**Product:** a 3.5 inch first-person-view (FPV) quadcopter

**Who and why**
- For experienced hobby pilots who fly fast and close to obstacles, outdoors in dry weather.
- They want precise handling, a steady picture and a frame that one knock doesn't disable.

**Market**
- 50 a year. Premium product: performance comes before cost.
- Use only materials that a general job shop keeps in stock.

**Size and mass**
- Four 89 mm propellers; swept outline within 240 × 240 mm.
- At most 100 mm high on the ground, antennas included.
- 320 g without battery.

**Performance**
- 22.2 V supply; also flies on 14.8 V.
- 9 N of thrust per rotor, standing still.
- About 200 km/h in level flight at 22.2 V.

**Loads**
- 50 N upward on the nose in a touch with the ground.
- 100 N from the battery strap, pulled tight.
- With any one frame member broken, every motor is still held well enough to land.

**Must fit**
- Battery: up to 38 × 75 × 38 mm and 225 g, strapped on, with an XT60 plug.
- Camera: 20 mm wide, an M2 thread in each side. Tilt is set by hand, from level to at least 40° up.
- Video transmitter: 33.5 mm square, 13 mm high, four M2 threads on a 25.5 mm square; needs moving air. Two antennas.
- Speed controller: 35.6 × 41 mm, M2 mounting on a 20 mm square.
- Set-up through a straight micro-USB plug, 10.6 × 8.5 mm, without taking the craft apart.

---

**What the frame has to carry**

Four rotors at 9 N give 36 N. I expect about 372 g without battery, so the heavy pack makes it 597 g, or 5.9 N. Hover then takes 1.46 N a rotor. Full thrust, a 50 N touch on the nose and a 100 N strap pull size the frame. The broken-member rule decides its form.

**Why a space truss**

The obvious frame is a flat cross with one arm to each motor. An aluminium arm 10 mm wide, 2 mm thick and 70 mm free sags 2.2 mm under 9 N (FL³/3EI). At 5 mm thick it sags only 0.14 mm, and four such arms weigh 39 g. That is light and stiff, but one broken arm loses a motor, so it fails the brief.

I use four tetrahedra instead. They share one edge, the level battery plate, and each has two neighbouring motors as its other corners. Four upright plates meet every motor plate: a long diagonal, a short diagonal, a side brace and a cross brace. The price is more mass and 36 joints.

All four motors could stand at one height, but then the side braces would lie level and carry lift only in bending. I put the front motors on low plates and hang the rear ones from high plates, with 38.5 mm of height between the two mounting faces. The side braces now slope and share vertical load between front and rear.

**Getting four propellers to one level**

Two motors, each 16.25 mm from mount to propeller seat, and one 6 mm hub fill the 38.5 mm exactly. All four hubs therefore lie at one level, with their mid-height at the battery plate's top face. The motors stand on a 124 mm square, which leaves 35 mm between neighbouring propellers.

The cost is close quarters in the middle. The propeller discs pass 1.7 mm from the battery plate's nose, and equally close to the rear corners of the largest pack. That pack must be strapped on straight, as a cut cell burns. At 9 N the blade tips flex up an estimated 1.7 mm, to 3 mm above the plate's top face; a pack lying on the screw heads would have its underside at 2 mm. Two firm silicone pads, 6 mm high and glued on before and behind the strap, lift it clear even of twice that flex.

**Sheet material**

Carbon-fibre laminate would save about 35 g, but a general job shop doesn't keep it. Phenolic laminate is too weak. The strap bears on tongues 3.1 mm wide and 2 mm thick, and one tongue may take all 100 N under its half of a 16 mm strap, 5.6 mm from the root: 560 N mm / 2.07 mm³ = 271 MPa. 7075-T6 yields at about 460 MPa; phenolic breaks near 100.

The truss is therefore 2 mm 7075-T6, laser-cut and anodised black. Only the motor plates differ: each is two 1 mm layers of the same alloy. At 50 craft a year, flat parts without bends need no tooling. Uprights are 4 mm deep in most limbs and 6 to 8 mm at most joints.

The bottom plate is the exception. It lies 2 mm under the speed controller's live parts, so it is routed from 1.5 mm phenolic laminate, which insulates.

**One joint, used almost everywhere**

Two tabs on the upright plate enter a 7 × 2.2 mm slot in the flat one. An M2 × 6 screw passes between the tabs into a nut held in a window of the upright. At 0.25 N m the screw clamps with roughly 625 N (T/0.2d). The nut's chamfered face bears on about 3 mm², so the aluminium sees roughly 210 MPa. Screws into a motor plate get 0.12 N m, or 300 N, as its two thin layers bend over the slot at half the load of one thick one.

Laminate could crack if drawn across a slot. Where the camera cheeks meet the bottom plate, each leg therefore stands flat round a plain hole, and a single tab behind the screw locates it.

**Stress in the bars**

If one short diagonal, sloping at 21°, took a rotor's whole thrust, it would carry 9 / sin 21° = 25 N. The least section under a joint screw is 1.7 × 2 mm, so the direct stress is 7 MPa. A long diagonal left to bend alone sees up to 124 MPa in its 4 mm limb (9 N × 73 mm / 5.3 mm³), and about 185 MPa at its wing joint, which is why it is 8 mm deep there. Crashes will bend bars long before thrust does.

Nothing but its plate holds a motor, so a single plate would lose it at one break. With two layers, the whole one still holds. Even if one of its arms took all 9 N at the slot, 19.3 mm from the motor's axis and with 4.4 mm of metal left, it would see 9 N × 19.3 mm / 0.73 mm³ = 238 MPa of the 460. The price is that a knock bends the pair at half the load of a solid 2 mm plate.

**Motors, torque and speed**

| | Needed | Available |
|---|---|---|
| Torque in hover | 0.013 N m | 0.04 N m lasting |
| Torque at 9 N | 0.08 N m | 0.08 N m at 27 A |
| Speed at 9 N | about 34,000 rpm | 72,150 rpm unloaded at 22.2 V |

I buy 2207 outrunners of 3250 rpm/V, which drive the propellers directly on two 684 bearings. Each gives 9.55 / 3250 = 2.94 mN m per ampere.

Without a limit these eight-blade propellers would draw over 60 A each. I hold each channel to 27 A, so the craft peaks near 110 A. The XT60 plug and its leads are rated 60 A, and 120 A for 10 s, so full throttle must come in bursts. The flight controller cuts the total to 60 A within 10 s and keeps it there until the plug has cooled, which it reckons from the current squared, at some cost in speed.

Two-thirds of the way out, a blade has a pitch of about 63 mm. At 60,000 rpm that is 63 m/s, or 227 km/h, before drag. I set the speed limit there because of the blade's root corner. In polycarbonate it would reach an estimated 56 MPa, and that yields near 62: too thin a margin against a burst. The propellers are therefore glass-filled nylon. It is 13% denser, so the corner sees about 63 MPa, but it breaks near 110 even when damp. Only propellers from a batch spin-tested above the limit are fitted.

**Camera cage**

Two cheeks and four turned cross posts form the nose. A 50 N lift at the front post acts 37.7 mm ahead of the cheek joints, which are 25 mm apart in height. The couple is 75 N, or 38 N a cheek.

Silicone bushes and pads keep the camera and its screws off the cheeks and hold the tilt by friction. The camera's back meets the battery plate at 28° down and 48° up.

**Boards, air and wiring**

The speed controller and the flight controller stand on soft grommets at the front of the bottom plate. The transmitter sits behind them over a 10 × 18 mm window that lets air at its case. Six 25 mm standoffs join this tray to the battery plate.

Front motor leads lie along the short diagonals. Rear ones follow the long diagonals and pass down through the battery plate. A 470 µF capacitor bridges the supply at the speed controller. A slack loop in the camera lead serves the whole tilt.

**Assembly and service**

1. Swing the rear long diagonals up through the battery plate and screw them on. Add the other diagonals, the struts and the side braces.
2. Fit the camera cage, motor plates (two layers each), cross braces and motors.
3. Build the electronics tray on the bench and bring it up from below. Solder the motor leads from the open sides.
4. Glue on the battery pads. Fit the strap, plug and antennas, and tie the leads.
5. Set the current and speed limits, then fit the propellers.

**Check against the brief**

- **Outline:** met, 213 × 213 mm of the 240 × 240 allowed.
- **Height:** met, about 90 mm of 100 over the antennas.
- **Mass:** missed. Bought parts come to about 250 g; plates, pads, screws, spacers and wiring bring the estimate to 372 g. Carbon would recover most of the excess. Will the buyer accept 372 g, or allow carbon and about 17 g over, in both cases plus the fuse?
- **Stock materials:** met in kind for the mechanical parts, with 7075-T6 sheet and bar, phenolic laminate and silicone; the shop must confirm the 1 mm sheet and 3.5 mm bar before release.
- **Supply:** met at 14.8 and 22.2 V. Hover needs about 13,700 rpm (34,000 × √(1.46/9)), and the motors reach 48,100 unloaded at 14.8 V; the speed controller takes 2 to 6 cells.
- **Thrust, 9 N a rotor:** to be tested; it is an estimate at the current limit.
- **200 km/h:** to be tested; pitch speed allows it, but the truss's drag is unknown, and after 10 s only 60 A is left to hold the speed.
- **Nose, 50 N:** to be tested. The joint forces are modest, but the cheeks are cut into thin limbs.
- **Strap, 100 N:** met even with all of it on one tongue, 271 MPa against 460.
- **One member broken:** met for a layer of a motor plate, since the other holds the motor alone, at 238 MPa against 460 under full thrust. For a broken upright plate, to be tested; three others still hold each motor plate. For a broken battery plate, to be tested too; the side braces and the electronics tray still join its halves.
- **Battery:** met. The bay is 78 mm long for the 75 mm pack, with the propeller gap noted above.
- **Camera:** met, a 23 mm bay with soft pads and tilt to 48° up.
- **Transmitter and speed controller:** mountings met, with M2 holes on the 25.5 and 20 mm squares and 25 mm of height; transmitter temperature to be tested.
- **USB:** to be tested. A 13 × 10 mm window passes the plug from below, but the socket isn't modelled and must first be placed on the flight controller.
- **Dry-weather use:** met; the boards are open, so rain is excluded.
- **Handling, steady picture, a knock:** to be tested. The frame's vibration and the knock that its motor plates can take must still be worked out.
- **Cost:** not costed.

Three weak spots remain. The blades' margin at the speed limit rests on an estimated stress until the spin test. The rear motor leads pass close to the spinning bells, so they must be tied with care; each set has a second tie 28 mm from the bell, as the first alone would leave 41 mm loose. There is no switch or fuse: disarming stops the motors, and only pulling the plug isolates the battery. A fuse that clears a short but passes 110 A bursts must still be chosen for the battery lead: its melting time has to be matched to the pack's short-circuit current and the lead's heating, and a place found for it.

The model that follows doesn't have the fuse. That holds up its release, and so do the spin test, the other open points above and the buyer's answer on mass.

design.py (build123d, millimetres) builds the pieces and their assembly, and ends with product, the parts list, where each made piece names the folder of its shop programs. Its other words: bodies: what moves as one, the first standing still; joins: how the copies of a body hold; joints: a tree, each at 0 in the pose drawn; holds_by: the pair that keeps a setting, or hand, or load; stops: copies that meet at the end of a range; cables: drawn only; order: each copy with the way it comes from, and how far; show: about six seconds of the product at work; yearly: how many are made in a year; spec: the ratings, loads, sizes and flows of such a product; drives: what moves each axis; tools: tool points with their payload; balances: it walks, flies, swims or balances. Part 1 of 2:

FILE: design.py
"""A 3.5 inch FPV quadcopter whose frame is a truss of four tetrahedra in flat plates. Nose toward +y."""

from math import acos, atan2, copysign, cos, degrees, hypot, radians, sin, tan

from build123d import *


# ---------------------------------------------------------------- layout
MOTOR_XY = 62  # half the side of the motor square
MOUNT_GAP = 38.5  # front motor seat up to rear motor seat
PLATE = 2
MOTOR_LAYER = PLATE / 2  # a motor plate is two layers, either of which holds the motor alone
BOTTOM_PLATE = 1.5
BRACE_DEPTH = 6  # an upright plate at a joint
WING_DEPTH = 8  # a long diagonal where it leaves the battery plate and bends most
LIMB_DEPTH = 4  # an upright plate between its joints
FOOT = 3.5  # under each front long diagonal; the craft stands on these two and on the rear standoffs' screws
FRONT_UNDER = FOOT + BRACE_DEPTH
FRONT_TOP = FRONT_UNDER + PLATE
REAR_UNDER = FRONT_TOP + MOUNT_GAP
REAR_TOP = REAR_UNDER + PLATE
PROP_LEVEL = FRONT_TOP + MOUNT_GAP / 2
DECK_TOP = PROP_LEVEL  # the battery plate
DECK_UNDER = DECK_TOP - PLATE
STANDOFF_LENGTH = 25  # the flight stack's height and 5.5 at least
BOTTOM_TOP = DECK_UNDER - STANDOFF_LENGTH
BOTTOM_UNDER = BOTTOM_TOP - BOTTOM_PLATE

# The tetrahedra share the edge between two apexes on the battery plate; the diagonals fan out from these.
LONG_ANGLE, SHORT_ANGLE = 60, 30
APEX = MOTOR_XY * (tan(radians(LONG_ANGLE)) - 1)
MOTOR_REACH = MOTOR_XY / cos(radians(LONG_ANGLE))  # apex to motor axis
APEX_JOINT, WING_JOINT, LONG_JOINT, SHORT_JOINT = 7.5, 36.8, 106, 61.2  # along a diagonal from its apex
SIDE_X, CROSS_Y, CROSS_JOINT, CROSS_LENGTH = 79, 81, 65.5, 142
EAR_JOINT, STRUT_Z, STRUT_DEPTH = 33.2, 28.5, 3
PASSAGE = (41.8, 51.4)  # where a rear long diagonal dives through the battery plate
STANDOFFS = [(side * x, y) for x, y in ((11.2, 46.3), (19.5, -4.5), (11.2, -46.3)) for side in (1, -1)]  # middle pair

# ---------------------------------------------------------------- tab joint: two tabs in a slot, an M2 screw between them, its nut in a window
SLOT_LENGTH, SLOT_WIDTH = 7, 2.2  # takes a sheet 8% over size
TAB_SPAN, TAB_SUNK, TAB_LEAD_IN = 6.8, 0.2, 0.4  # the tabs end under the flat plate's face, so the screw's head bears on that
NUT_NECK, NUT_WINDOW, NUT_CORNER = 1.8, (4.1, 1.8), 0.1  # takes an ISO 4032 M2 nut, which bears over its whole width
JOINT_SCREW, TIP_ROOM = 6, 0.3  # tightened to 0.25 N m, or 0.12 into a motor plate
BUTTON_SCREWS = {"Post screw": 6, "Camera screw": 8, "Transmitter screw": 6, "Stack screw": 20}  # the last two stay off the ground
SHOULDER = 4.6  # screw axis to the end of an upright plate
RELIEF = 0.6  # radius of inside corners and of the slots' corner reliefs
M2_CLEAR, M3_CLEAR = 2.2, 3.2

# ---------------------------------------------------------------- flat plates: corners as (x, y, radius)
DECK_NOSE = 63.5
DECK_WAIST = [(8, 42.2, 3), (8.9, 35, 4), (5.4, 31, 5), (5.4, 17.4, 7), (14.6, 16.8, 5), (19.4, 19.4, 1.8), (21.3, 14.6, 2.5),
              (25.9, 13.7, 3), (31.6, 3.4, 4), (38.4, 3.4, 2)]
DECK_FRONT = [(7, 60.5, 1), (7, DECK_NOSE, 0.8), (15.8, DECK_NOSE, 1.5), (15.8, 44.2, 4.5)]
DECK_TAIL = [(14.6, -44.2, 3), (13.8, -50, 3), (10.6, -55.2, 1.5), (0, -49.2, 5)]
DECK_WINDOW = [(9.3, 57.4, 1.2), (9.3, 54.2, 1.2), (0, 50, 4)]
DECK_VENT = [(2.3, 13.2, 0.8), (6.9, 13.2, 0.8), (4.6, 16.3, 0.8), (2.3, 16.3, 0.8)]
APEX_HOLE, SPINE_HOLE, SPINE_HOLE_Y = 3, 2.5, 10.6
STRAP_SLOT = 20.4  # passes a 20 mm strap
SPINE, TONGUE, STRAP_WINDOW, TONGUE_GAP = 3.6, (5.9, 9), 15.4, 2.4
LEAD_ROOM = 3.6  # beside a rear long diagonal, for its motor's leads

MOTOR_PLATE = [(20.4, -5.7, 1.5), (20.4, 6, 1.5), (5.8, 4.8, 3.5), (10.2, 18, 3), (10.2, 22.6, 1.8), (-1.2, 22.6, 1.5), (-1.4, 16.9, 0.9),
               (-5.9, 19.7, 1.2), (-15.6, 14, 1.5), (-13.6, 10.6, 3), (-8.8, 5.3, 4), (-11.6, -1.5, 4), (-9.2, -7.5, 4), (-14.9, -17.7, 1.5),
               (-8.3, -21.8, 1.5), (-2.4, -11.2, 3), (4, -11.7, 3), (7, -5.4, 4)]
MOUNT_CIRCLE, MOUNT_TURN, SMALL_MOUNT_CIRCLE, SHAFT_HOLE = 16, 15, 9, 5.2  # 4 x M3 on 16, or 4 x M2 on 9 to 12

STACK_Y, VIDEO_Y = 23, -23.4
STACK_PITCH, SMALL_PITCH, VIDEO_PITCH = 20, 16, 25.5  # the 16, 20 and 25.5 mm M2 squares
BOTTOM_OUTLINE = [(10, 65, 2), (15.6, 63.8, 1.5), (15.6, 46, 2), (18, 43.5, 2), (18, 26.5, 2), (20.4, 25, 2), (20.4, 21, 2), (18, 19.5, 2), (18, 1, 3),
                  (22.3, -2, 2.5), (22.3, -7, 2.5), (16.6, -14, 6), (16.6, -38.5, 2), (12.8, -41.5, 2), (14.7, -47, 2.5), (11, -50, 2.5),
                  (0, -43, 6)]  # it covers all of the speed controller
USB_Y, USB_WINDOW = 48.5, (13, 10)  # passes a straight micro-USB plug, 10.6 x 8.5 at most, from below
VIDEO_WINDOW = (10, 18)  # lets the air at the transmitter's case

# ---------------------------------------------------------------- upright plates: corners as (along, height, radius)
LONG_TIP = MOTOR_REACH - 10
REAR_LIMB = ((50.8, DECK_TOP + 0.5), (100, REAR_TOP))  # lower edge of a rear long diagonal
SHORT_KNEE, SHORT_FOOT, SHORT_SLOPE = 15.5, 50, 21  # a short diagonal's straight limb
SIDE_UPPER = [(55, FRONT_UNDER, 20), (40, 11, 40), (16.8, 16.2, 4), (10, 28, 30), (1, 38.5, 18), (-7, 43.6, 25), (-17, 47.3, 50), (-32, 51.2, 100)]
SIDE_LOWER = [(-52, REAR_TOP, 10), (-42, 49.8, 60), (-19, 43.2, 4), (-14, 33.3, 30), (-7, 25, 25), (0, 18.7, 20), (16, 12, 35), (41, 6.8, 60), (58, FOOT, 15)]
SIDE_WINDOWS = [[(14.8, 14.2), (10, 16.4), (10, 23)], [(8.3, 16.9), (2.8, 19.6), (2.8, 29.6)], [(8.3, 20.2), (8.3, 26.6), (2.9, 32.9)],
                [(-2.8, 23.9), (-8.6, 30), (-8.6, 37.6)], [(-2.8, 27.6), (-2.8, 38.6), (-8.6, 41.6)], [(-10.3, 32.4), (-10.3, 42.5), (-17, 44.6)]]

# ---------------------------------------------------------------- camera cage
CAMERA_BAY, CHEEK_JOINT = 23, 58.6
CHEEK_X = (CAMERA_BAY + PLATE) / 2
PIVOT = (71.7, 31.5)
POSTS = [(96.3, 26.5), (83.8, 52), (65.2, 45.5), (78.5, 14.5)]  # nose, top, rear, chin
POST_D, POST_THREAD, POST_DRILLED, POST_CHAMFER = 3.5, 6, 7.5, 0.3
CHEEK_BACK = CHEEK_JOINT - SHOULDER
LEG_TAB, LEG_TAB_Y = 3.8, 53.7  # a cheek's leg stands flat on the bottom plate and backs it under the screw's head; one tab behind the screw locates it
HEEL, INSTEP, LEG_TAB_END = LEG_TAB_Y - LEG_TAB / 2, LEG_TAB_Y + LEG_TAB / 2, BOTTOM_UNDER + TAB_SUNK
CHEEK = [(CHEEK_BACK, DECK_UNDER, 0.3), (DECK_NOSE + 0.8, DECK_UNDER, RELIEF), (DECK_NOSE + 0.8, 38, 5), (62.2, 42.5, 4), (62.2, 48.5, 2.9),
         (68.2, 48.5, 2.9), (68.2, 37.4, 1), (72, 38.8, 6), (78, 36, 1), (80.8, 55, 2.9), (87, 55, 2.9), (87.5, 47, 10), (93.5, 32.3, 8), (99.4, 29, 3),
         (99.4, 23.5, 3), (94.2, 18.4, 3), (83, 15, 6), (80.4, 11.6, 3), (75.6, 11.4, 6), (CHEEK_JOINT + SHOULDER, BOTTOM_TOP, 0.6), (INSTEP, BOTTOM_TOP, 0),
         (INSTEP, LEG_TAB_END, TAB_LEAD_IN), (HEEL, LEG_TAB_END, TAB_LEAD_IN), (HEEL, 6.5, 2), (55.2, 12, 2), (55.2, 22.3, 1.5), (CHEEK_BACK, 27, 1)]  # its leg down to the bottom plate
CHEEK_WINDOWS = [[(77.6, 27.6, 2), (80.4, 35, 4), (83.8, 52, 0.8), (86, 44, 10), (93.8, 26.4, 2), (90.2, 20.2, 1.5), (78.6, 17, 1.2)],
                 [(57.8, 10.4, 1), (57.8, 22.6, 1), (62.6, 22.6, 1), (66, 26.2, 1), (74.8, 25.8, 1), (75.8, 14.8, 1.2), (63, 6.8, 0.8), (61.4, 10.4, 1)]]
DIPOLE, DIPOLE_HOLE, DIPOLE_WIRE = (93, 20.5), 1.1, 1.35  # the soft sleeve is squeezed in both cheeks
DIPOLE_SPAN, DIPOLE_BLOCK = 63, 13
CAMERA_WIDTH, CAMERA_BACK, CAMERA_BODY, CAMERA_NOSE, CAMERA_TILT = 20, 6, 8, 18.5, 25
LENS_D, HOOD_HEIGHT = 15, 17.5
DAMPER_D, DAMPER_LENGTH, DAMPER_SEAT, DAMPER_SQUEEZE = 7.1, 3, 6.5, 0.5  # tight in the cheek, and squeezed by the washer
DAMPER_PAD_D, DAMPER_PAD = 11, (CAMERA_BAY - CAMERA_WIDTH) / 2  # between camera and cheek
WASHER_X = CAMERA_BAY / 2 + DAMPER_LENGTH - DAMPER_SQUEEZE
WASHER_D, WASHER = 7, 0.5
FILM = 0.3
GPS = (19, 22, 6)

# ---------------------------------------------------------------- motor 2207 and propeller; heights from the mounting face
PROP_D, HUB_D, HUB_HEIGHT, PROP_BORE, BLADES = 89, 12, 6, 5.1, 8
MOTOR_HEIGHT = (MOUNT_GAP - HUB_HEIGHT) / 2  # brings all four propellers to one level
STUD_D, STUD_LENGTH, SHAFT_D = 5, 13.5, 4
STATOR_D, STATOR_HEIGHT, STATOR_Z, TEETH, TOOTH, YOKE_D, SHOE = 22, 7, 5.2, 12, 1.6, 12.8, 0.7
AIR_GAP, MAGNET, MAGNET_ARC, POLES, FLUX_RING = 0.2, 1.6, 21, 14, 0.9
STATOR_TOP = STATOR_Z + STATOR_HEIGHT
RING_BORE = STATOR_D + 2 * (AIR_GAP + MAGNET)
BELL_D = RING_BORE + 2 * FLUX_RING
BASE_HEIGHT, TUBE_D, SPOKES, SPOKE = 3, 10.6, 6, 2.6
BEARING_D, BEARING_WIDTH, INNER_RING_D = 9, 4, 5.6  # 684
BEARING_Z = (2.6, STATOR_TOP - BEARING_WIDTH)
# radius, leading edge, trailing edge, rise from the one to the other, thickness; a thick root in line with the swept blade's pull, and a light tip
BLADE = [(5, 2.3, -0.3, 4.2, 3.4), (13, 5, -0.5, 4.5, 2.4), (21, 7.1, -1, 3.9, 1.4), (29, 7.6, -2.3, 3.4, 0.75), (37, 6.5, -3.9, 2.9, 0.5), (45, 3.6, -5.5, 2.2, 0.4)]
BLADE_TIP = [(3, 9, 0), (38, 9, 0), (38, 6.5, 0), (PROP_D / 2 - 0.1, 3.9, 1.6), (PROP_D / 2, -1, 30), (PROP_D / 2 - 0.4, -5.4, 1.6), (39, -4.5, 0), (39, -9, 0), (3, -9, 0)]  # rounds the tip's corners
FOIL = [((0.08, 0.45), (0.35, 0.85), (0.75, 0.6)), ((0.08, -0.2), (0.35, -0.15), (0.75, -0.1))]  # back and face: share of the chord, of the thickness
# name, side, end, blade angle, sense seen from above (1 anticlockwise)
ROTORS = [("front right", 1, 1, 22.5, -1), ("front left", -1, 1, 36.5, 1), ("rear right", 1, -1, 28.5, 1), ("rear left", -1, -1, 18.5, -1)]

# ---------------------------------------------------------------- electronics
BOARD = 1.6
GROMMET_D, GROMMET_HOLE, GROMMET_HEIGHT, GROMMET_SQUEEZE = 6, 4, 8, 0.2  # each flange gives by the squeeze
GROMMET_FLANGE = (GROMMET_HEIGHT - BOARD) / 2
STACK_STEP = GROMMET_HEIGHT - 2 * GROMMET_SQUEEZE  # board to board with the nuts set; their parts stay 2 mm apart and off the plate, 1 mm off the truss
ESC_SIZE, ESC_Z = (35.6, 41), BOTTOM_TOP + GROMMET_FLANGE - GROMMET_SQUEEZE
ESC_TAB, ESC_SOCKET = (3, -23, 24, 6), (-3, -20.6)  # at its rear edge: middle and size of the battery tab, middle of the signal socket
FC_SIZE, FC_CORNER, FC_Z = 31, 3, ESC_Z + STACK_STEP
USB_TAB = (USB_Y - STACK_Y + 3.5, 12)  # reach forward, width: the socket faces down, ahead of the speed controller
PAD = (2.6, 3.2, 0.5)
FRONT_PADS = [(16.4, y) for y in (18.4, 13.4, 8.4)]  # on the speed controller, right side
REAR_PADS = [(x, -y) for x, y in FRONT_PADS]  # on the same edge, where an iron reaches them through the truss
SUPPLY_PADS = [(6.5, -23.5), (12.5, -23.5)]  # plus, minus
# JST SH sockets on the flight controller: ways, middle, the way the plug comes from (degrees from +x), face (1 top)
SOCKETS = {"esc": (8, (0, -12.2), -90, -1), "video": (6, (0, -12.2), -90, 1), "receiver": (4, (0, 18.5), 90, 1)}
GPS_SOCKET = (9.4, -2.2)
SOCKET_DEPTH, SOCKET_HEIGHT, PLUG_OUT = 4.3, 2.9, 2
VIDEO_SIZE, VIDEO_HEIGHT, VIDEO_SOCKET_X = 33.5, 13, -9.2
RECEIVER, RECEIVER_Y = (18, 10, 3), 60  # on the bottom plate's nose
CAPACITOR_D, CAPACITOR_LENGTH, CAPACITOR_Y = 10, 20, -55.6
CAPACITOR_Z = DECK_UNDER - CAPACITOR_D / 2 - 0.2
XT60, XT60_PITCH, XT60_PIN = (8.1, 15.6, 16), 7.2, 3.5
XT60_MOUTH, XT60_TURN = (13.8, 39.5, 49.5), 24  # upright rather than leaning on its leads, which leaves 78 mm for the pack
PACK, PACK_Y = (38, 75, 38), -7.5  # six cells, 1300 mAh, between the plug and the rear short diagonals
PACK_PAD, PACK_LIFT = [(14, 10.4, 1), (14, 16.4, 1), (4, 16.4, 1), (4, 34, 1)], 6  # half a pad's outline, clear of strap and screws; its height clears the flexed blades
SLEEVE_D, SLEEVE_SPAN = 6.6, (25, 31)  # shrink sleeve on the battery leads, along the right rear long diagonal
ANTENNA_AT, STEM_D, STEM_FOOT, STEM_LENGTH, STEM_LEAN, CAP_D, CAP_HEIGHT = 34.7, 3.5, 6, 22, 8, 13.8, 13
STRAP_WIDTH, STRAP, STRAP_HALF, STRAP_TOP, BUCKLE_Z, BUCKLE_SPAN, BUCKLE_WIRE = 16, 1.2, 21.5, 77, 51, 5.4, 1.6
TIE_WIDTH, TIE, TIE_HEAD = 2.5, 1, (5, 3.5, 4.7)
RIBBON_WIDTH, RIBBON = 1.8, 0.5
LEAD, CAPACITOR_LEAD, BATTERY_LEAD = 1.7, 2.3, 3.2  # silicone wire of 20, 18 and 14 AWG
LEAD_EXIT, LEAD_SLEEVE, LEAD_Z = 30, (14.5, 19.5), 2.6  # a front motor's leads: degrees forward of inboard, their sleeve's radii, height over the plate
REAR_LEAD_Z, PAST_SCREW = REAR_UNDER - 1, (2.9, -2.9, -4.65)  # a rear motor's leads lie against its plate, away from the bell, and so far beside the joint screw
CAMERA_OUTLET = 8.5  # the lead leaves the camera's back so far under its axis, and passes under the battery plate at every tilt
REAR_TIE, MOTOR_TIE, FRONT_TIE, COAX_TIE, PLUG_TIE = 69, 82, 22, 19.3, 28.2  # along their diagonals

BASE = (Align.CENTER, Align.CENTER, Align.MIN)


# ================================================================ sketches
def outline(corners):
    """A closed outline through corners (x, y, radius)."""
    points = [corner[:2] for corner in corners]
    if sum(a[0] * b[1] - a[1] * b[0] for a, b in zip(points, points[1:] + points[:1])) < 0:
        points.reverse()
    with BuildSketch() as sketch:
        Polygon(*points, align=None)
        for x, y, radius in corners:
            if radius:
                fillet(sketch.vertices().sort_by_distance((x, y, 0))[0], radius)
    return sketch.sketch


def both_sides(half):
    """The right half of an outline and its mirror image."""
    return half + [(-x, y, radius) for x, y, radius in reversed(half) if x]


def along(s, angle, end, side=1, across=0):
    """The point s along a diagonal whose motor is at that end (1 front) and side (1 right); across is toward the other end."""
    c, n = cos(radians(angle)), sin(radians(angle))
    start = -APEX if angle == LONG_ANGLE else APEX
    return side * (s * c + across * n), end * (start + s * n - across * c)


def tab_slot(length=SLOT_LENGTH):
    """The slot in a flat plate, along x, with its corners relieved."""
    with BuildSketch() as slot:
        Rectangle(length - 2 * RELIEF, SLOT_WIDTH)
        with GridLocations(length - 2 * RELIEF, 0, 2, 1):
            SlotCenterToCenter(SLOT_WIDTH - 0.4, 2 * RELIEF, rotation=90)
    return slot.sketch


def tab_pair(sheet):
    """Two tabs that stand on y = 0 and enter a sheet so thick."""
    top = sheet - TAB_SUNK
    return outline([(-TAB_SPAN / 2, -1, 0), (TAB_SPAN / 2, -1, 0), (TAB_SPAN / 2, top, TAB_LEAD_IN), (-TAB_SPAN / 2, top, TAB_LEAD_IN)])


def nut_window(sheet):
    """What the screw and the nut take out of an upright plate."""
    with BuildSketch() as window:
        with Locations((0, sheet)):
            RectangleRounded(M2_CLEAR, 2 * (JOINT_SCREW + TIP_ROOM), 0.4)
        with Locations((0, -NUT_NECK - NUT_WINDOW[1] / 2)):
            RectangleRounded(*NUT_WINDOW, NUT_CORNER)
    return window.sketch


def sheet_at(z):
    """Thickness of the flat plate that a joint at this height enters."""
    return BOTTOM_PLATE if z == BOTTOM_TOP else PLATE


def upright(corners, joints, windows=(), slots=(), holes=()):
    """An on-edge plate. joints: (along, height, turn), where turn 0 has its tabs up; holes: (along, height, diameter)."""
    with BuildPart() as plate:
        with BuildSketch():
            add(outline(corners))
            for s, z, turn in joints:
                with Locations(Location((s, z), turn)):
                    if sheet_at(z) == PLATE:  # the bottom plate takes a leg's single tab
                        add(tab_pair(PLATE))
                    add(nut_window(sheet_at(z)), mode=Mode.SUBTRACT)
            for window in windows:
                add(outline(window), mode=Mode.SUBTRACT)
            for s, z, turn in slots:
                with Locations(Location((s, z), turn)):
                    add(tab_slot(), mode=Mode.SUBTRACT)
            for s, z, d in holes:
                with Locations((s, z)):
                    Circle(d / 2, mode=Mode.SUBTRACT)
        extrude(amount=PLATE / 2, both=True)
    return plate.part


# ================================================================ flat plates
def make_battery_plate():
    waist = DECK_WAIST + [(x, -y, radius) for x, y, radius in reversed(DECK_WAIST)]
    with BuildPart() as plate:
        with BuildSketch():
            add(outline(both_sides(DECK_FRONT + waist + DECK_TAIL)))
            add(outline(both_sides(DECK_WINDOW)), mode=Mode.SUBTRACT)
            for side in (1, -1):
                slots = [((side * EAR_JOINT, 0), 0), ((side * CHEEK_X, CHEEK_JOINT), 90)]
                for end in (1, -1):
                    slots += [(along(s, LONG_ANGLE, end, side), side * end * LONG_ANGLE) for s in (APEX_JOINT, WING_JOINT)]
                    slots += [(along(APEX_JOINT, SHORT_ANGLE, end, side), side * end * SHORT_ANGLE)]
                    add(outline([(side * x, end * y, radius) for x, y, radius in DECK_VENT]), mode=Mode.SUBTRACT)
                with Locations(*[Location(at, turn) for at, turn in slots]):
                    add(tab_slot(), mode=Mode.SUBTRACT)
                # the strap slips in between two tongues
                half = [(SPINE, STRAP_SLOT / 2, 1), (TONGUE[0], STRAP_SLOT / 2, 1), (TONGUE[0], TONGUE_GAP / 2, 0.6), (TONGUE[1], TONGUE_GAP / 2, 0.6),
                        (TONGUE[1], STRAP_SLOT / 2, 1), (STRAP_WINDOW, STRAP_SLOT / 2, 1.5)]
                add(outline([(side * x, y, r) for x, y, r in half] + [(side * x, -y, r) for x, y, r in reversed(half)]), mode=Mode.SUBTRACT)
                passage = ((PASSAGE[0], 1.7), (PASSAGE[1], 1.7), (PASSAGE[1], -1 - LEAD_ROOM), (PASSAGE[0] + 1.6, -1 - LEAD_ROOM), (PASSAGE[0], -1.7))
                add(outline([(*along(s, LONG_ANGLE, -1, side, across), RELIEF) for s, across in passage]), mode=Mode.SUBTRACT)
        extrude(amount=PLATE)
        with Locations(Pos(Z=PLATE)):
            with Locations(*STANDOFFS):
                Hole(M2_CLEAR / 2)
            with GridLocations(0, 2 * APEX, 1, 2):
                Hole(APEX_HOLE / 2)
            with GridLocations(0, 2 * SPINE_HOLE_Y, 1, 2):
                Hole(SPINE_HOLE / 2)
    return plate.part


def make_bottom_plate():
    with BuildPart() as plate:
        with BuildSketch():
            add(outline(both_sides(BOTTOM_OUTLINE)))
            for y, window in ((USB_Y, USB_WINDOW), (VIDEO_Y, VIDEO_WINDOW)):
                with Locations((0, y)):
                    RectangleRounded(*window, 2, mode=Mode.SUBTRACT)
            with Locations(*[Location((side * CHEEK_X, LEG_TAB_Y), 90) for side in (1, -1)]):
                add(tab_slot(LEG_TAB + SLOT_LENGTH - TAB_SPAN), mode=Mode.SUBTRACT)
            with Locations((0, STACK_Y)), PolarLocations(hypot(STACK_PITCH + SMALL_PITCH, STACK_PITCH + SMALL_PITCH) / 4, 4, 45):
                SlotCenterToCenter(hypot(STACK_PITCH - SMALL_PITCH, STACK_PITCH - SMALL_PITCH) / 2, M2_CLEAR, mode=Mode.SUBTRACT)
        extrude(amount=BOTTOM_PLATE)
        with Locations(Pos(Z=BOTTOM_PLATE)):
            with Locations(*STANDOFFS, (CHEEK_X, CHEEK_JOINT), (-CHEEK_X, CHEEK_JOINT)):
                Hole(M2_CLEAR / 2)
            with Locations((0, STACK_Y)), PolarLocations(hypot(VIDEO_PITCH, VIDEO_PITCH) / 2, 4):
                Hole(M2_CLEAR / 2)
            for pitch in (VIDEO_PITCH, STACK_PITCH):
                with Locations((0, VIDEO_Y)), GridLocations(pitch, pitch, 2, 2):
                    Hole(M2_CLEAR / 2)
    return plate.part


def make_motor_plate():
    """One of its two layers, drawn as it lies at the front right; turned over, it serves the front left and rear right, and turned half round, the rear left."""
    slots = [((SIDE_X, MOTOR_XY), 90), ((CROSS_JOINT, CROSS_Y), 0), (along(LONG_JOINT, LONG_ANGLE, 1), LONG_ANGLE), (along(SHORT_JOINT, SHORT_ANGLE, 1), SHORT_ANGLE)]
    with BuildPart() as plate:
        with BuildSketch():
            add(outline(MOTOR_PLATE))
            with Locations(*[Location((x - MOTOR_XY, y - MOTOR_XY), turn) for (x, y), turn in slots]):
                add(tab_slot(), mode=Mode.SUBTRACT)
            with PolarLocations(MOUNT_CIRCLE / 2, 4, MOUNT_TURN):
                Circle(M3_CLEAR / 2, mode=Mode.SUBTRACT)
            with PolarLocations((MOUNT_CIRCLE + SMALL_MOUNT_CIRCLE) / 4, 4, MOUNT_TURN):
                SlotCenterToCenter((MOUNT_CIRCLE - SMALL_MOUNT_CIRCLE) / 2, SLOT_WIDTH, mode=Mode.SUBTRACT)
            Circle(SHAFT_HOLE / 2, mode=Mode.SUBTRACT)
        extrude(amount=MOTOR_LAYER / 2, both=True)
    return plate.part


# ================================================================ upright plates
KEEL = DECK_UNDER - BRACE_DEPTH  # lower edge of what hangs under the battery plate
LONG_SLOPE = degrees(atan2(REAR_LIMB[1][1] - REAR_LIMB[0][1], REAR_LIMB[1][0] - REAR_LIMB[0][0]))
WING_KEEL = DECK_UNDER - WING_DEPTH
WAIST_KEEL = DECK_UNDER - LIMB_DEPTH
UNDER_DECK = [(WING_JOINT - 0.8, WING_KEEL, 6), (WING_JOINT - 10, WAIST_KEEL, 6), (APEX_JOINT + 8, WAIST_KEEL, 4), (APEX_JOINT + 3, KEEL, 4),
              (APEX_JOINT - SHOULDER, KEEL, 2), (APEX_JOINT - SHOULDER, DECK_UNDER, 0.3)]
JOINTS = {
    "front long": [(APEX_JOINT, DECK_UNDER, 0), (WING_JOINT, DECK_UNDER, 0), (LONG_JOINT, FRONT_UNDER, 0)],
    "rear long": [(APEX_JOINT, DECK_UNDER, 0), (WING_JOINT, DECK_UNDER, 0), (LONG_JOINT, REAR_TOP, 180)],
    "front short": [(APEX_JOINT, DECK_UNDER, 0), (SHORT_JOINT, FRONT_UNDER, 0)],
    "rear short": [(APEX_JOINT, DECK_TOP, 180), (SHORT_JOINT, REAR_TOP, 180)],
    "side": [(MOTOR_XY, FRONT_UNDER, 0), (-MOTOR_XY, REAR_TOP, 180)],
    "cross": [(CROSS_JOINT, 0, 0), (-CROSS_JOINT, 0, 0)],
    "strut": [(EAR_JOINT, DECK_UNDER, 0), (SIDE_X - PLATE / 2, STRUT_Z, -90)],
    "cheek": [(CHEEK_JOINT, DECK_UNDER, 0), (CHEEK_JOINT, BOTTOM_TOP, 180)],
}


def long_limb(s, up=0):
    """Height of a rear long diagonal's straight limb, measured square to it from its lower edge."""
    return REAR_LIMB[0][1] + (s - REAR_LIMB[0][0]) * tan(radians(LONG_SLOPE)) + up / cos(radians(LONG_SLOPE))


def short_limb(s, end, out=0):
    """Height of a short diagonal's straight limb, measured square to it from the edge that faces the propeller."""
    seat = FRONT_UNDER if end > 0 else REAR_TOP
    return seat + end * ((SHORT_FOOT - s) * tan(radians(SHORT_SLOPE)) - out / cos(radians(SHORT_SLOPE)))


def make_front_long_diagonal():
    return upright([(WING_JOINT + 7, DECK_UNDER, 6), (LONG_JOINT - 7, FRONT_UNDER, 6), (LONG_TIP, FRONT_UNDER, 0.4), (LONG_JOINT + 3, 0, 1.2),
                    (LONG_JOINT - 0.5, 0, 1.2), (LONG_JOINT - 4.5, FOOT + 1, 4), (WING_JOINT + 17.5, WING_KEEL, 10), *UNDER_DECK], JOINTS["front long"])


def make_rear_long_diagonal():
    horn, crest = PASSAGE[0] + 0.7, LONG_JOINT - 3
    return upright([(horn, DECK_UNDER, RELIEF), (horn, long_limb(horn, LIMB_DEPTH), 0.5), (crest, long_limb(crest, LIMB_DEPTH), 8),
                    (LONG_JOINT + 4, REAR_TOP + BRACE_DEPTH, 2.5), (LONG_TIP, REAR_TOP, 0.4), (*REAR_LIMB[1], 3), (*REAR_LIMB[0], 3),
                    (horn + 0.5, WING_KEEL, 4), *UNDER_DECK], JOINTS["rear long"])


def short_diagonal(end, deck, joints):
    """It leaves the battery plate steeply, to clear the propeller, and runs straight to the motor plate."""
    seat, start, tip = short_limb(SHORT_FOOT, end), APEX_JOINT - SHOULDER, SHORT_JOINT + SHOULDER
    crest = SHORT_FOOT + (BRACE_DEPTH - LIMB_DEPTH / cos(radians(SHORT_SLOPE))) / tan(radians(SHORT_SLOPE))
    return upright([(start, deck, 0.3), (APEX_JOINT + SHOULDER + 0.4, deck, 0.6), (SHORT_KNEE, short_limb(SHORT_KNEE, end), 3), (SHORT_FOOT, seat, 10), (tip, seat, 0.3),
                    (tip, seat - end * BRACE_DEPTH, 3), (crest, seat - end * BRACE_DEPTH, 15), (start + 1.5, short_limb(start + 1.5, end, LIMB_DEPTH), 5)], joints)


def make_front_short_diagonal():
    return short_diagonal(1, DECK_UNDER, JOINTS["front short"])


def make_rear_short_diagonal():
    return short_diagonal(-1, DECK_TOP, JOINTS["rear short"])


def make_side_brace():
    tip, crown = MOTOR_XY + SHOULDER + 0.6, REAR_TOP + BRACE_DEPTH
    corners = [(tip, FRONT_UNDER, 0.3), *SIDE_UPPER, (3 - MOTOR_XY, crown, 10), (-tip, crown, 2.5), (-tip, REAR_TOP, 0.3), *SIDE_LOWER, (tip, FOOT, 2.5)]
    return upright(corners, JOINTS["side"], windows=[[(y, z, RELIEF) for y, z in window] for window in SIDE_WINDOWS], slots=[(0, STRUT_Z, 90)])


def make_cross_brace():
    """The front brace, and turned over the rear one."""
    waist = LIMB_DEPTH - BRACE_DEPTH
    half = [(CROSS_JOINT - 10, waist, 6), (CROSS_JOINT - 6, 0, 3), (CROSS_LENGTH / 2, 0, 0.3), (CROSS_LENGTH / 2, -BRACE_DEPTH, 2.5)]
    return upright(both_sides(half), JOINTS["cross"])


def make_lateral_strut():
    start, foot, lower = EAR_JOINT - SHOULDER, SIDE_X - PLATE / 2, DECK_UNDER - STRUT_DEPTH
    return upright([(start, DECK_UNDER, 0.3), (foot - 12, DECK_UNDER, 8), (foot - 5, STRUT_Z + SHOULDER, 4), (foot, STRUT_Z + SHOULDER, 0.3),
                    (foot, STRUT_Z - SHOULDER, 0.3), (foot - 4, STRUT_Z - SHOULDER, 4), (foot - 9, lower, 8), (EAR_JOINT + 8, lower, 6),
                    (EAR_JOINT + 3, KEEL, 4), (start, KEEL, 2)], JOINTS["strut"])


def make_camera_cheek():
    holes = [(*PIVOT, DAMPER_SEAT), (*DIPOLE, DIPOLE_HOLE), *[(*post, M2_CLEAR) for post in POSTS]]
    return upright(CHEEK, JOINTS["cheek"], windows=CHEEK_WINDOWS, holes=holes)


# ================================================================ spacers, damper and board
def spacer(length):
    """A round spacer with an M2 thread in each end."""
    with BuildPart() as bar:
        Cylinder(POST_D / 2, length, align=BASE)
        chamfer(bar.edges().filter_by(GeomType.CIRCLE), POST_CHAMFER)
        with Locations(Pos(Z=length), Rot(X=180)):
            Hole(1, POST_THREAD)
            Hole(0.8, POST_DRILLED)
    return bar.part


def make_standoff():
    return spacer(STANDOFF_LENGTH)


def make_cross_post():
    return spacer(CAMERA_BAY)


def make_camera_damper():
    """A soft bush that grips the cheek and holds the tilt: neither the camera nor its screw touches the cheek."""
    return tube(DAMPER_D, M2_CLEAR, DAMPER_LENGTH)


def make_damper_pad():
    return tube(DAMPER_PAD_D, M2_CLEAR, DAMPER_PAD)


def make_battery_pad():
    """It lifts the pack above the propellers; one lies before the strap and one behind."""
    with BuildPart() as pad:
        with BuildSketch():
            add(outline(both_sides(PACK_PAD)))
        extrude(amount=PACK_LIFT)
    return pad.part


def make_flight_controller():
    with BuildPart() as board:
        with BuildSketch():
            reach, width = USB_TAB
            x = y = FC_SIZE / 2
            add(outline(both_sides([(width / 2, reach, 1.5), (width / 2, y, FC_CORNER), (x, y, FC_CORNER), (x, -y, FC_CORNER)])))
            with GridLocations(STACK_PITCH, STACK_PITCH, 2, 2):
                Circle(GROMMET_HOLE / 2, mode=Mode.SUBTRACT)
        extrude(amount=BOARD)
    return board.part


# ================================================================ the motor, a bought unit, in its parts
def turned(corners):
    """A ring about z through corners (radius, height)."""
    with BuildPart() as ring:
        with BuildSketch(Plane.XZ):
            add(outline([(r, z, 0) for r, z in corners]))
        revolve(axis=Axis.Z)
    return ring.part


def tube(outside, inside, height):
    with BuildPart() as ring:
        Cylinder(outside / 2, height, align=BASE)
        Hole(inside / 2)
    return ring.part


def make_motor_base():
    with BuildPart() as base:
        with BuildSketch():
            Circle(YOKE_D / 2)
            with PolarLocations(MOUNT_CIRCLE / 4, 4):
                SlotCenterToCenter(MOUNT_CIRCLE / 2, 5)
        extrude(amount=BASE_HEIGHT)
        Cylinder(TUBE_D / 2 + 0.6, STATOR_Z, align=BASE)  # the stator's shoulder
        Cylinder(TUBE_D / 2, STATOR_TOP, align=BASE)
        Hole(BEARING_D / 2 - 0.5)  # leaves the step between the bearings
        Cylinder(BEARING_D / 2, BEARING_Z[0] + BEARING_WIDTH, align=BASE, mode=Mode.SUBTRACT)
        with Locations((0, 0, BEARING_Z[1])):
            Cylinder(BEARING_D / 2, BEARING_WIDTH, align=BASE, mode=Mode.SUBTRACT)
        with PolarLocations(MOUNT_CIRCLE / 2, 4):
            Hole(1.5)
    return base.part


def make_stator_core():
    with BuildPart() as core:
        with BuildSketch(Plane.XY.offset(STATOR_Z)):
            Circle(STATOR_D / 2)
            Circle(STATOR_D / 2 - SHOE, mode=Mode.SUBTRACT)
            with PolarLocations(STATOR_D / 2, TEETH, 180 / TEETH):
                Rectangle(3, 1.4, mode=Mode.SUBTRACT)  # slot openings
            with PolarLocations((YOKE_D + STATOR_D - SHOE - 1) / 4, TEETH):
                Rectangle((STATOR_D - SHOE - YOKE_D + 1) / 2, TOOTH)
            Circle(YOKE_D / 2)
            Circle(TUBE_D / 2, mode=Mode.SUBTRACT)
        extrude(amount=STATOR_HEIGHT)
    return core.part


def make_winding():
    """Twelve coils, and the ring of wires under them that joins the three phases."""
    turns, pitch = (0.75, 0.95, 1.2, 1.05), 0.9
    with BuildPart() as coil:
        for k, build in enumerate(turns):
            with BuildSketch(Plane.YZ.offset(YOKE_D / 2 + 0.05 + k * pitch)), Locations((0, STATOR_Z + STATOR_HEIGHT / 2)):
                RectangleRounded(TOOTH + 2 * build, STATOR_HEIGHT + 2 * build, build)
                Rectangle(TOOTH, STATOR_HEIGHT, mode=Mode.SUBTRACT)
            extrude(amount=pitch)
    with BuildPart() as winding:
        with PolarLocations(0, TEETH):
            add(coil.part)
        with Locations((0, 0, STATOR_Z - 1)):
            add(tube(YOKE_D + 1.4, YOKE_D - 0.6, 0.6))
    return winding.part


def make_bearing_outer_ring():
    return tube(BEARING_D, INNER_RING_D + 0.2, BEARING_WIDTH)  # with balls and shields


def make_bearing_inner_ring():
    return tube(INNER_RING_D, SHAFT_D, BEARING_WIDTH)


def make_flux_ring():
    return tube(BELL_D, RING_BORE, STATOR_HEIGHT + 2)


def make_magnet():
    with BuildPart() as magnet:
        with BuildSketch(Plane.XZ), Locations((RING_BORE / 2 - MAGNET / 2, STATOR_Z + STATOR_HEIGHT / 2)):
            Rectangle(MAGNET, STATOR_HEIGHT)
        revolve(axis=Axis.Z, revolution_arc=MAGNET_ARC)
    return magnet.part


def make_bell():
    rim, roof = BELL_D / 2, STATOR_TOP + 1.7
    with BuildPart() as bell:
        add(turned([(SHAFT_D / 2, STATOR_TOP), (INNER_RING_D / 2, STATOR_TOP), (4.6, roof), (11.4, roof), (11.8, STATOR_TOP), (RING_BORE / 2, STATOR_TOP),
                    (RING_BORE / 2, STATOR_TOP + 1), (rim, STATOR_TOP + 1), (rim, roof + 0.4), (rim - 0.9, roof + 1.2), (rim - 1.5, roof + 1.2),
                    (rim - 1.7, roof + 0.9), (HUB_D / 2, MOTOR_HEIGHT - 0.5), (HUB_D / 2 - 0.5, MOTOR_HEIGHT), (SHAFT_D / 2, MOTOR_HEIGHT)]))
        with BuildSketch(Plane.XY.offset(STATOR_TOP)) as windows:
            Circle(11.3)
            Circle(HUB_D / 2 + 0.2, mode=Mode.SUBTRACT)
            with PolarLocations(rim / 2, SPOKES):
                Rectangle(rim, SPOKE, mode=Mode.SUBTRACT)
            fillet(windows.vertices(), 1.5)
        extrude(amount=MOTOR_HEIGHT, mode=Mode.SUBTRACT)
    return bell.part


def make_motor_shaft():
    foot, top = BEARING_Z[0], MOTOR_HEIGHT + STUD_LENGTH
    return turned([(1, foot), (SHAFT_D / 2, foot), (SHAFT_D / 2, MOTOR_HEIGHT), (STUD_D / 2, MOTOR_HEIGHT), (STUD_D / 2, top - 0.5), (STUD_D / 2 - 0.5, top),
                   (1.1, top), (1.1, foot + 6), (1, foot + 6)])


def make_shaft_screw():
    """With its washer, which bears on the lower inner ring."""
    with BuildPart() as screw:
        add(make_cap_screw(4))
        Cylinder(INNER_RING_D / 2 - 0.1, 0.4, align=BASE)
    return screw.part


# ================================================================ propeller
def propeller(sense):
    """Eight swept blades; the raised leading edge drives the air down."""
    with BuildPart() as blade:
        for radius, lead, trail, rise, thick in BLADE:
            nose, tail = Vector(sense * lead, rise / 2), Vector(sense * trail, -rise / 2)
            chord = tail - nose
            lift = Vector(chord.Y, -chord.X).normalized() * sense * thick
            with BuildSketch(Plane.YZ.offset(radius)):
                with BuildLine():
                    for face in FOIL:
                        Spline(nose, *[nose + chord * u + lift * v for u, v in face], tail)
                make_face()
        loft()
        with BuildSketch():
            add(outline([(x, sense * y, radius) for x, y, radius in BLADE_TIP]))
        extrude(amount=HUB_HEIGHT, both=True, mode=Mode.INTERSECT)
    with BuildPart() as prop:
        Cylinder(HUB_D / 2, HUB_HEIGHT)
        with PolarLocations(0, BLADES):
            add(blade.part)
        Hole(PROP_BORE / 2)
    return prop.part


def make_anticlockwise_propeller():
    return propeller(1)


def make_clockwise_propeller():
    return propeller(-1)


def make_propeller_nut():
    with BuildPart() as nut:
        with BuildSketch():
            RegularPolygon(4, 6, major_radius=False)
        extrude(amount=4.2)
        add(turned([(0, 0), (5.4, 0), (5.4, 0.8), (3.8, 1.6), (3.8, 5.6), (3.2, 6.3), (0, 6.3)]))
        Hole(STUD_D / 2)
    return nut.part


# ================================================================ screws
def make_cap_screw(length):
    """ISO 4762 M2."""
    with BuildPart() as screw:
        add(turned([(0, -length), (0.75, -length), (1, 0.25 - length), (1, 0), (1.9, 0), (1.9, 1.8), (1.7, 2), (0, 2)]))
        with BuildSketch(Plane.XY.offset(2)):
            RegularPolygon(0.75, 6, major_radius=False)
        extrude(amount=-1.1, mode=Mode.SUBTRACT)
    return screw.part


def make_motor_screw():
    """M3 x 5 with a low, flat head."""
    with BuildPart() as screw:
        add(turned([(0, -5), (1.2, -5), (1.5, -4.7), (1.5, 0), (2.8, 0), (2.8, 1.1), (2.4, 1.5), (0, 1.5)]))
        with BuildSketch(Plane.XY.offset(1.5)):
            RegularPolygon(1, 6, major_radius=False)
        extrude(amount=-1.3, mode=Mode.SUBTRACT)
    return screw.part


def make_button_screw(length):
    """ISO 7380 M2."""
    d, head, height, key = 2, 3.5, 1.3, 1.3
    with BuildPart() as screw:
        with BuildSketch(Plane.XZ):
            with BuildLine():
                Polyline((0.65 * key, height), (0, height), (0, -length), (d / 2 - 0.3, -length), (d / 2, 0.3 - length), (d / 2, 0), (head / 2, 0), (head / 2, 0.3))
                RadiusArc((head / 2, 0.3), (0.65 * key, height), -0.55 * head)
            make_face()
        revolve(axis=Axis.Z)
        with BuildSketch(Plane.XY.offset(height)):
            RegularPolygon(key / 2, 6, major_radius=False)
        extrude(amount=-0.65 * height, mode=Mode.SUBTRACT)
    return screw.part


def make_nut():
    """ISO 4032 M2, its flats toward x."""
    with BuildPart() as nut:
        with BuildSketch():
            RegularPolygon(2, 6, major_radius=False, rotation=30)
        extrude(amount=1.6)
        add(turned([(1, 0), (1.95, 0), (2.4, 0.26), (2.4, 1.34), (1.95, 1.6), (1, 1.6)]), mode=Mode.INTERSECT)
    return nut.part


def make_lock_nut():
    """ISO 10511 M2."""
    with BuildPart() as nut:
        add(make_nut())
        add(turned([(1, 1.6), (1.9, 1.6), (1.9, 1.9), (1.6, 2.2), (1, 2.2)]))
    return nut.part


def make_washer():
    return tube(WASHER_D, M2_CLEAR, WASHER)


# ================================================================ bought electronics
def make_grommet():
    outer, waist, top = GROMMET_D / 2, GROMMET_HOLE / 2, GROMMET_HEIGHT
    return turned([(1.05, 0), (outer - 0.6, 0), (outer, 0.6), (outer, GROMMET_FLANGE), (waist, GROMMET_FLANGE), (waist, top - GROMMET_FLANGE),
                   (outer, top - GROMMET_FLANGE), (outer, top - 0.6), (outer - 0.6, top), (1.05, top)])


def make_speed_controller():
    """Four channels: twelve transistors on each face, a bank of capacitors, four controllers and the signal socket with its plug."""
    with BuildPart() as esc:
        with BuildSketch():
            RectangleRounded(*ESC_SIZE, 1.5)
            with Locations(ESC_TAB[:2]):
                RectangleRounded(*ESC_TAB[2:], 0.8)
            with GridLocations(STACK_PITCH, STACK_PITCH, 2, 2):
                Circle(GROMMET_HOLE / 2, mode=Mode.SUBTRACT)
        extrude(amount=BOARD)
        with Locations((0, 0, BOARD / 2)):
            with GridLocations(4.2, 30.2, 6, 2):
                Box(3.3, 3.3, BOARD + 1.8)
            with GridLocations(7, 14, 2, 2):
                Box(4, 4, BOARD + 1.6)
        with Locations((0, 0, BOARD)), GridLocations(2, 4.4, 11, 2):
            Box(1.6, 3.2, 1.1, align=BASE)
        with Locations(Location((*ESC_SOCKET, BOARD), (0, 0, -90))):
            add(make_socket(SOCKETS["esc"][0]))
    return esc.part


def make_socket(ways):
    """A JST SH side-entry socket, 1 mm pitch, with its keyed plug pushed in from +x."""
    with BuildPart() as socket:
        Box(SOCKET_DEPTH, ways + 2, SOCKET_HEIGHT, align=BASE)
        with Locations(((SOCKET_DEPTH + PLUG_OUT) / 2, 0, 0.4)):
            Box(PLUG_OUT, ways + 1, SOCKET_HEIGHT - 0.6, align=BASE)
        with Locations((SOCKET_DEPTH / 2 + PLUG_OUT - 0.4, 0, 0.9)):
            Box(0.8, ways + 3, 1.3, align=BASE)  # the plug's pull ears
    return socket.part


def make_gps_socket():
    """The top-entry kind, with its plug."""
    with BuildPart() as socket:
        Box(SOCKET_HEIGHT, 6, SOCKET_DEPTH, align=BASE)
        Box(SOCKET_HEIGHT - 0.6, 5, SOCKET_DEPTH + PLUG_OUT, align=BASE)
        with Locations((0, 0, SOCKET_DEPTH + PLUG_OUT - 0.8)):
            Box(1.3, 7, 0.8, align=BASE)
    return socket.part


def make_solder_pad():
    with BuildPart() as pad:
        Box(*PAD, align=BASE)
        chamfer(pad.edges().group_by(Axis.Z)[-1], 0.3)
    return pad.part


def make_video_transmitter():
    with BuildPart() as unit:
        with BuildSketch():
            RectangleRounded(VIDEO_SIZE, VIDEO_SIZE, 3.5)
        extrude(amount=VIDEO_HEIGHT)
        chamfer(unit.edges().group_by(Axis.Z)[-1], 0.6)
        with Locations((0, 0, VIDEO_HEIGHT)):
            with GridLocations(2.6, 0, 7, 1):
                Box(1.2, 28, 1.6, mode=Mode.SUBTRACT)  # cooling grooves
            with GridLocations(VIDEO_PITCH, VIDEO_PITCH, 2, 2):
                CounterBoreHole(1, 2.1, 1)
        with Locations((VIDEO_SOCKET_X, -VIDEO_SIZE / 2, 7.5)):
            Box(8, 2, 3, mode=Mode.SUBTRACT)  # supply and data socket
        with Locations((VIDEO_SIZE / 2, 0, 4)):
            Box(4, 8.6, 2.8, mode=Mode.SUBTRACT)  # USB-C
    return unit.part


def make_camera():
    """It looks along +y; its two M2 holes lie on the x axis."""
    with BuildPart() as camera:
        with BuildSketch(Plane.XZ.offset(CAMERA_BACK)):
            RectangleRounded(CAMERA_WIDTH, CAMERA_WIDTH, 2)
        extrude(amount=-CAMERA_BACK - CAMERA_BODY)
        with BuildSketch(Plane.XZ):
            Circle(LENS_D / 2 + 0.5)
        extrude(amount=4 - CAMERA_NOSE)
        with BuildSketch(Plane.XZ.offset(-CAMERA_NOSE)):
            w, h = CAMERA_WIDTH / 2, HOOD_HEIGHT / 2
            add(outline(both_sides([(w - 4, h, 2), (w, h - 4, 2), (w, 4 - h, 2), (w - 4, -h, 2)])))
        extrude(amount=4.5)
        with BuildSketch(Plane.XZ.offset(-CAMERA_NOSE)):  # the filter frame's pull loop
            add(outline(both_sides([(7.2, 1.6 - h, 0), (4.8, -h - 3.4, 1.5)])))
            add(outline(both_sides([(5, -h, 0), (3.9, -h - 2.2, 0.8)])), mode=Mode.SUBTRACT)
        extrude(amount=1.4)
        with BuildSketch(Plane.XZ.offset(-CAMERA_NOSE)):
            Circle(LENS_D / 2)
        extrude(amount=2, mode=Mode.SUBTRACT)
        with Locations(*[Location((side * CAMERA_WIDTH / 2, 0, 0), (0, side * 90, 0)) for side in (1, -1)]):
            Hole(1, 4.5)
    return camera.part

def make_lens():
    with BuildPart() as lens:
        with BuildSketch():
            with BuildLine():
                Polyline((0, CAMERA_NOSE - 0.2), (0, CAMERA_NOSE - 2), (LENS_D / 2, CAMERA_NOSE - 2), (LENS_D / 2, CAMERA_NOSE - 1.2))
                TangentArc((0, CAMERA_NOSE - 0.2), (LENS_D / 2, CAMERA_NOSE - 1.2), tangent=(1, 0))
            make_face()
        revolve(axis=Axis.Y)
    return lens.part


SHELF_LENGTH = hypot(POSTS[1][0] - POSTS[2][0], POSTS[1][1] - POSTS[2][1])
SHELF_SLOPE = degrees(atan2(POSTS[1][1] - POSTS[2][1], POSTS[1][0] - POSTS[2][0]))


def make_tape_shelf():
    """Clear tape wound round the rear and the top post and stretched between them."""
    with BuildPart() as shelf:
        with BuildSketch(Plane.YZ):
            with Locations((0, 0), (SHELF_LENGTH, 0)):
                Circle(POST_D / 2 + FILM)
            with Locations((SHELF_LENGTH / 2, POST_D / 2 + FILM / 2)):
                Rectangle(SHELF_LENGTH, FILM)
            with Locations((0, 0), (SHELF_LENGTH, 0)):
                Circle(POST_D / 2, mode=Mode.SUBTRACT)
        extrude(amount=CAMERA_BAY / 2 - 0.5, both=True)
    return shelf.part


def make_gps_receiver():
    """In its shrink sleeve, which rises round the patch antenna, sinks on it and draws in at both ends."""
    width, length, height = GPS
    rows = [(-length / 2, width - 2.4, height - 2.4), (1.6 - length / 2, width, height - 1), (4 - length / 2, width, height)]
    with BuildPart() as gps:
        for y, wide, high in rows + [(-y, wide, high) for y, wide, high in reversed(rows)]:
            with BuildSketch(Plane.XZ.offset(y)), Locations((0, high / 2)):
                RectangleRounded(wide, high, 1.6)
        loft(ruled=True)
        for z, inset in ((height - 0.5, 9), (height, 5.5)):
            with BuildSketch(Plane.XY.offset(z)):
                RectangleRounded(width - inset, length - 3.5 - inset, 2)
        loft(mode=Mode.SUBTRACT)
    return gps.part


def make_control_receiver():
    with BuildPart() as receiver:
        Box(*RECEIVER, align=BASE)
        fillet(receiver.edges().filter_by(Axis.X), 1)
    return receiver.part


def make_dipole():
    """A sleeved half-wave wire along z; its feed block lies against the left cheek."""
    with BuildPart() as dipole:
        Cylinder(DIPOLE_WIRE / 2, DIPOLE_SPAN)
        Cylinder(DIPOLE_WIRE, DIPOLE_BLOCK)
    return dipole.part


def make_video_antenna():
    """The stem's foot stands upright against a diagonal; above it the stem leans toward -y."""
    neck = Plane(Pos(0, 0, STEM_FOOT) * Rot(X=STEM_LEAN))
    with BuildPart() as antenna:
        Cylinder(STEM_D / 2, 2 * STEM_FOOT)
        with Locations((0, 0, STEM_FOOT)):
            Sphere(STEM_D / 2 + 0.15)
        with Locations(neck):
            Cylinder(STEM_D / 2, STEM_LENGTH, align=BASE)
        with BuildSketch(neck.offset(STEM_LENGTH)):
            Circle(CAP_D / 2)
        extrude(amount=CAP_HEIGHT)
        fillet([edge for edge in antenna.edges().filter_by(GeomType.CIRCLE) if edge.radius > STEM_D], 1.4)
        with BuildSketch(neck.offset(STEM_LENGTH + CAP_HEIGHT)), PolarLocations(CAP_D / 2, 4, 35):
            Circle(0.9)
        extrude(amount=3 - CAP_HEIGHT, mode=Mode.SUBTRACT)  # grip flutes
    return antenna.part


def make_capacitor():
    r, half = CAPACITOR_D / 2, CAPACITOR_LENGTH / 2
    return turned([(0, -half), (r - 1, -half), (r, 1 - half), (r, half - 4), (r - 0.5, half - 3.2), (r, half - 2.4), (r, half - 0.8), (r - 0.8, half), (0, half)])


def make_lead_wrap():
    """Polyimide tape wound over the capacitor's legs, which turn forward."""
    with BuildPart() as wrap:
        with BuildSketch():
            add(outline([(0, -2.5, 0), (3.4, -2.8, 1), (6.4, 0.5, 2), (6.2, 11.5, 1.5), (3.9, 11.5, 0.6), (3.9, 5.5, 1), (0, 3.5, 0)]))
        extrude(amount=2.5, both=True)
    return wrap.part


def make_tape_tab():
    """The loose end of the clear tape on the capacitor."""
    with BuildPart() as tab:
        with BuildSketch():
            add(outline([(2, 0, 0), (2, -8, 2), (7, -10.4, 5), (12, -9.2, 1), (13, -3.2, 1), (9, -3.2, 0), (9, 0, 0)]))
        extrude(amount=-FILM)
    return tab.part


PLUG_AT = Pos(XT60_MOUTH) * Rot(Z=XT60_TURN)
SLEEVE_Z = DECK_UNDER - 5.5
SLEEVE_ENDS = [Vector(*along(s, LONG_ANGLE, -1, 1, (PLATE + SLEEVE_D) / 2), SLEEVE_Z) for s in SLEEVE_SPAN]
PIN_ROOT = [(0, -14), (XT60_PIN / 2 + 0.4, -14), (XT60_PIN / 2 + 0.4, -10), (XT60_PIN / 2, -10)]  # the solder cup, moulded into the plug


def make_battery_plug():
    """An XT60 with its mouth at z = 0, and the shrink sleeve that leads its wires along the diagonal."""
    w, l, depth = XT60[0] / 2, XT60[1] / 2, XT60[2]
    shell = [(w, l, 0.5), (w, l - 2.4, 1), (w - 0.4, l - 3.4, 1), (w - 0.4, 5.4 - l, 1), (w, 4.4 - l, 1), (w, 2.4 - l, 2), (w - 2.2, -l, 2)]  # waisted for the fingers
    mouth = [(w - 0.9, l - 0.7, 0.3), (w - 0.9, 2.6 - l, 1.4), (w - 2.6, 0.7 - l, 1.4)]
    run = SLEEVE_ENDS[1] - SLEEVE_ENDS[0]
    sleeve = Plane(PLUG_AT.inverse() * Plane(SLEEVE_ENDS[0], z_dir=run).location)
    with BuildPart() as plug:
        with BuildSketch():
            add(outline(both_sides(shell)))
        extrude(amount=-depth)
        with BuildSketch():
            add(outline(both_sides(mouth)))
        extrude(amount=-8, mode=Mode.SUBTRACT)
        for z, x, y, across, length in ((0.5 - depth, 0, -0.4, w - 0.6, l - 1.4), (-2.4 - depth, 0, -2.4, w - 0.9, l - 2.4), (sleeve.origin.Z, sleeve.origin.X + 0.4, sleeve.origin.Y + 1.6, w - 1.4, 4.4)):
            with BuildSketch(Plane.XY.offset(z)), Locations((x, y)):
                Ellipse(across, length)
        loft()
        with Locations(sleeve):
            add(turned([(0, -3.4), (1.8, -3), (SLEEVE_D / 2, -1), (SLEEVE_D / 2, run.length), (0, run.length)]))
        with GridLocations(0, XT60_PITCH, 1, 2):
            add(turned(PIN_ROOT + [(XT60_PIN / 2, -8), (0, -8)]), mode=Mode.SUBTRACT)
    return plug.part


def make_plug_pin():
    with BuildPart() as pin:
        add(turned([*PIN_ROOT, (XT60_PIN / 2, -8), (XT60_PIN / 2 + 0.4, -8), (XT60_PIN / 2 + 0.4, -7.4), (XT60_PIN / 2, -7.4), (XT60_PIN / 2, -1.6), (XT60_PIN / 2 - 0.6, -0.8), (0, -0.8)]))
        with PolarLocations(0, 2, 0, 180):
            Box(0.35, 2 * XT60_PIN, 11, mode=Mode.SUBTRACT)
        Hole(0.55, 5.5)
    return pin.part


# ================================================================ strap and ties
def strap_loop(grow):
    """The room inside the strap, grown by so much: over the spine, under the tongues and round the battery."""
    over, under, slit = DECK_TOP + STRAP, DECK_UNDER, (SPINE + TONGUE[0] + STRAP) / 2
    corners = [(slit, over, 1.5), (slit, under, 0.4), (TONGUE[1] + 1.5, under, 3), (STRAP_HALF - 1, 41, 16), (STRAP_HALF - 1, STRAP_TOP - 11, 18), (8, STRAP_TOP - STRAP, 17)]
    with BuildSketch() as loop:
        add(outline(both_sides(corners)))
        if grow:
            offset(amount=grow)
    return loop.sketch


BUCKLE_X = STRAP_HALF - 1 + STRAP / 2


def make_battery_strap():
    with BuildPart() as flap:  # the hook end, folded back over the top
        with BuildSketch(Plane.XZ):
            add(strap_loop(2 * STRAP))
            with Locations((0, BUCKLE_Z + BUCKLE_SPAN / 2)):
                Rectangle(3 * STRAP_HALF, STRAP_TOP, align=(Align.CENTER, Align.MIN), mode=Mode.INTERSECT)
            add(strap_loop(STRAP / 2), mode=Mode.SUBTRACT)
        extrude(amount=STRAP_WIDTH / 2, both=True)
        with BuildSketch():
            add(outline([(-17, STRAP_WIDTH / 2, 6), (-17, -STRAP_WIDTH / 2, 6), (30, -STRAP_WIDTH / 2, 0), (30, STRAP_WIDTH / 2, 0)]))
        extrude(amount=2 * STRAP_TOP, mode=Mode.INTERSECT)
    with BuildPart() as strap:
        with BuildSketch(Plane.XZ):
            add(strap_loop(STRAP))
            add(strap_loop(0), mode=Mode.SUBTRACT)
            with Locations((BUCKLE_X, BUCKLE_Z)):
                Rectangle(4, BUCKLE_SPAN, mode=Mode.SUBTRACT)
                with GridLocations(0, BUCKLE_SPAN, 1, 2):
                    Circle(BUCKLE_WIRE / 2 + STRAP + 0.2)  # the eyes round the buckle
        extrude(amount=STRAP_WIDTH / 2, both=True)
        add(flap.part)
        with Locations((BUCKLE_X, 0, BUCKLE_Z + BUCKLE_SPAN / 2), (BUCKLE_X, 0, BUCKLE_Z - BUCKLE_SPAN / 2)):
            Cylinder(BUCKLE_WIRE / 2, 2 * STRAP_WIDTH, rotation=(90, 0, 0), mode=Mode.SUBTRACT)
    return strap.part


def make_buckle():
    with BuildPart() as buckle:
        with BuildSketch(Plane.YZ, mode=Mode.PRIVATE) as ring:
            RectangleRounded(STRAP_WIDTH + 3, BUCKLE_SPAN, 1.4)
        with BuildSketch(Plane.XZ), Locations((0, BUCKLE_SPAN / 2)):
            Circle(BUCKLE_WIRE / 2)
        sweep(path=ring.sketch.wire())
    return buckle.part
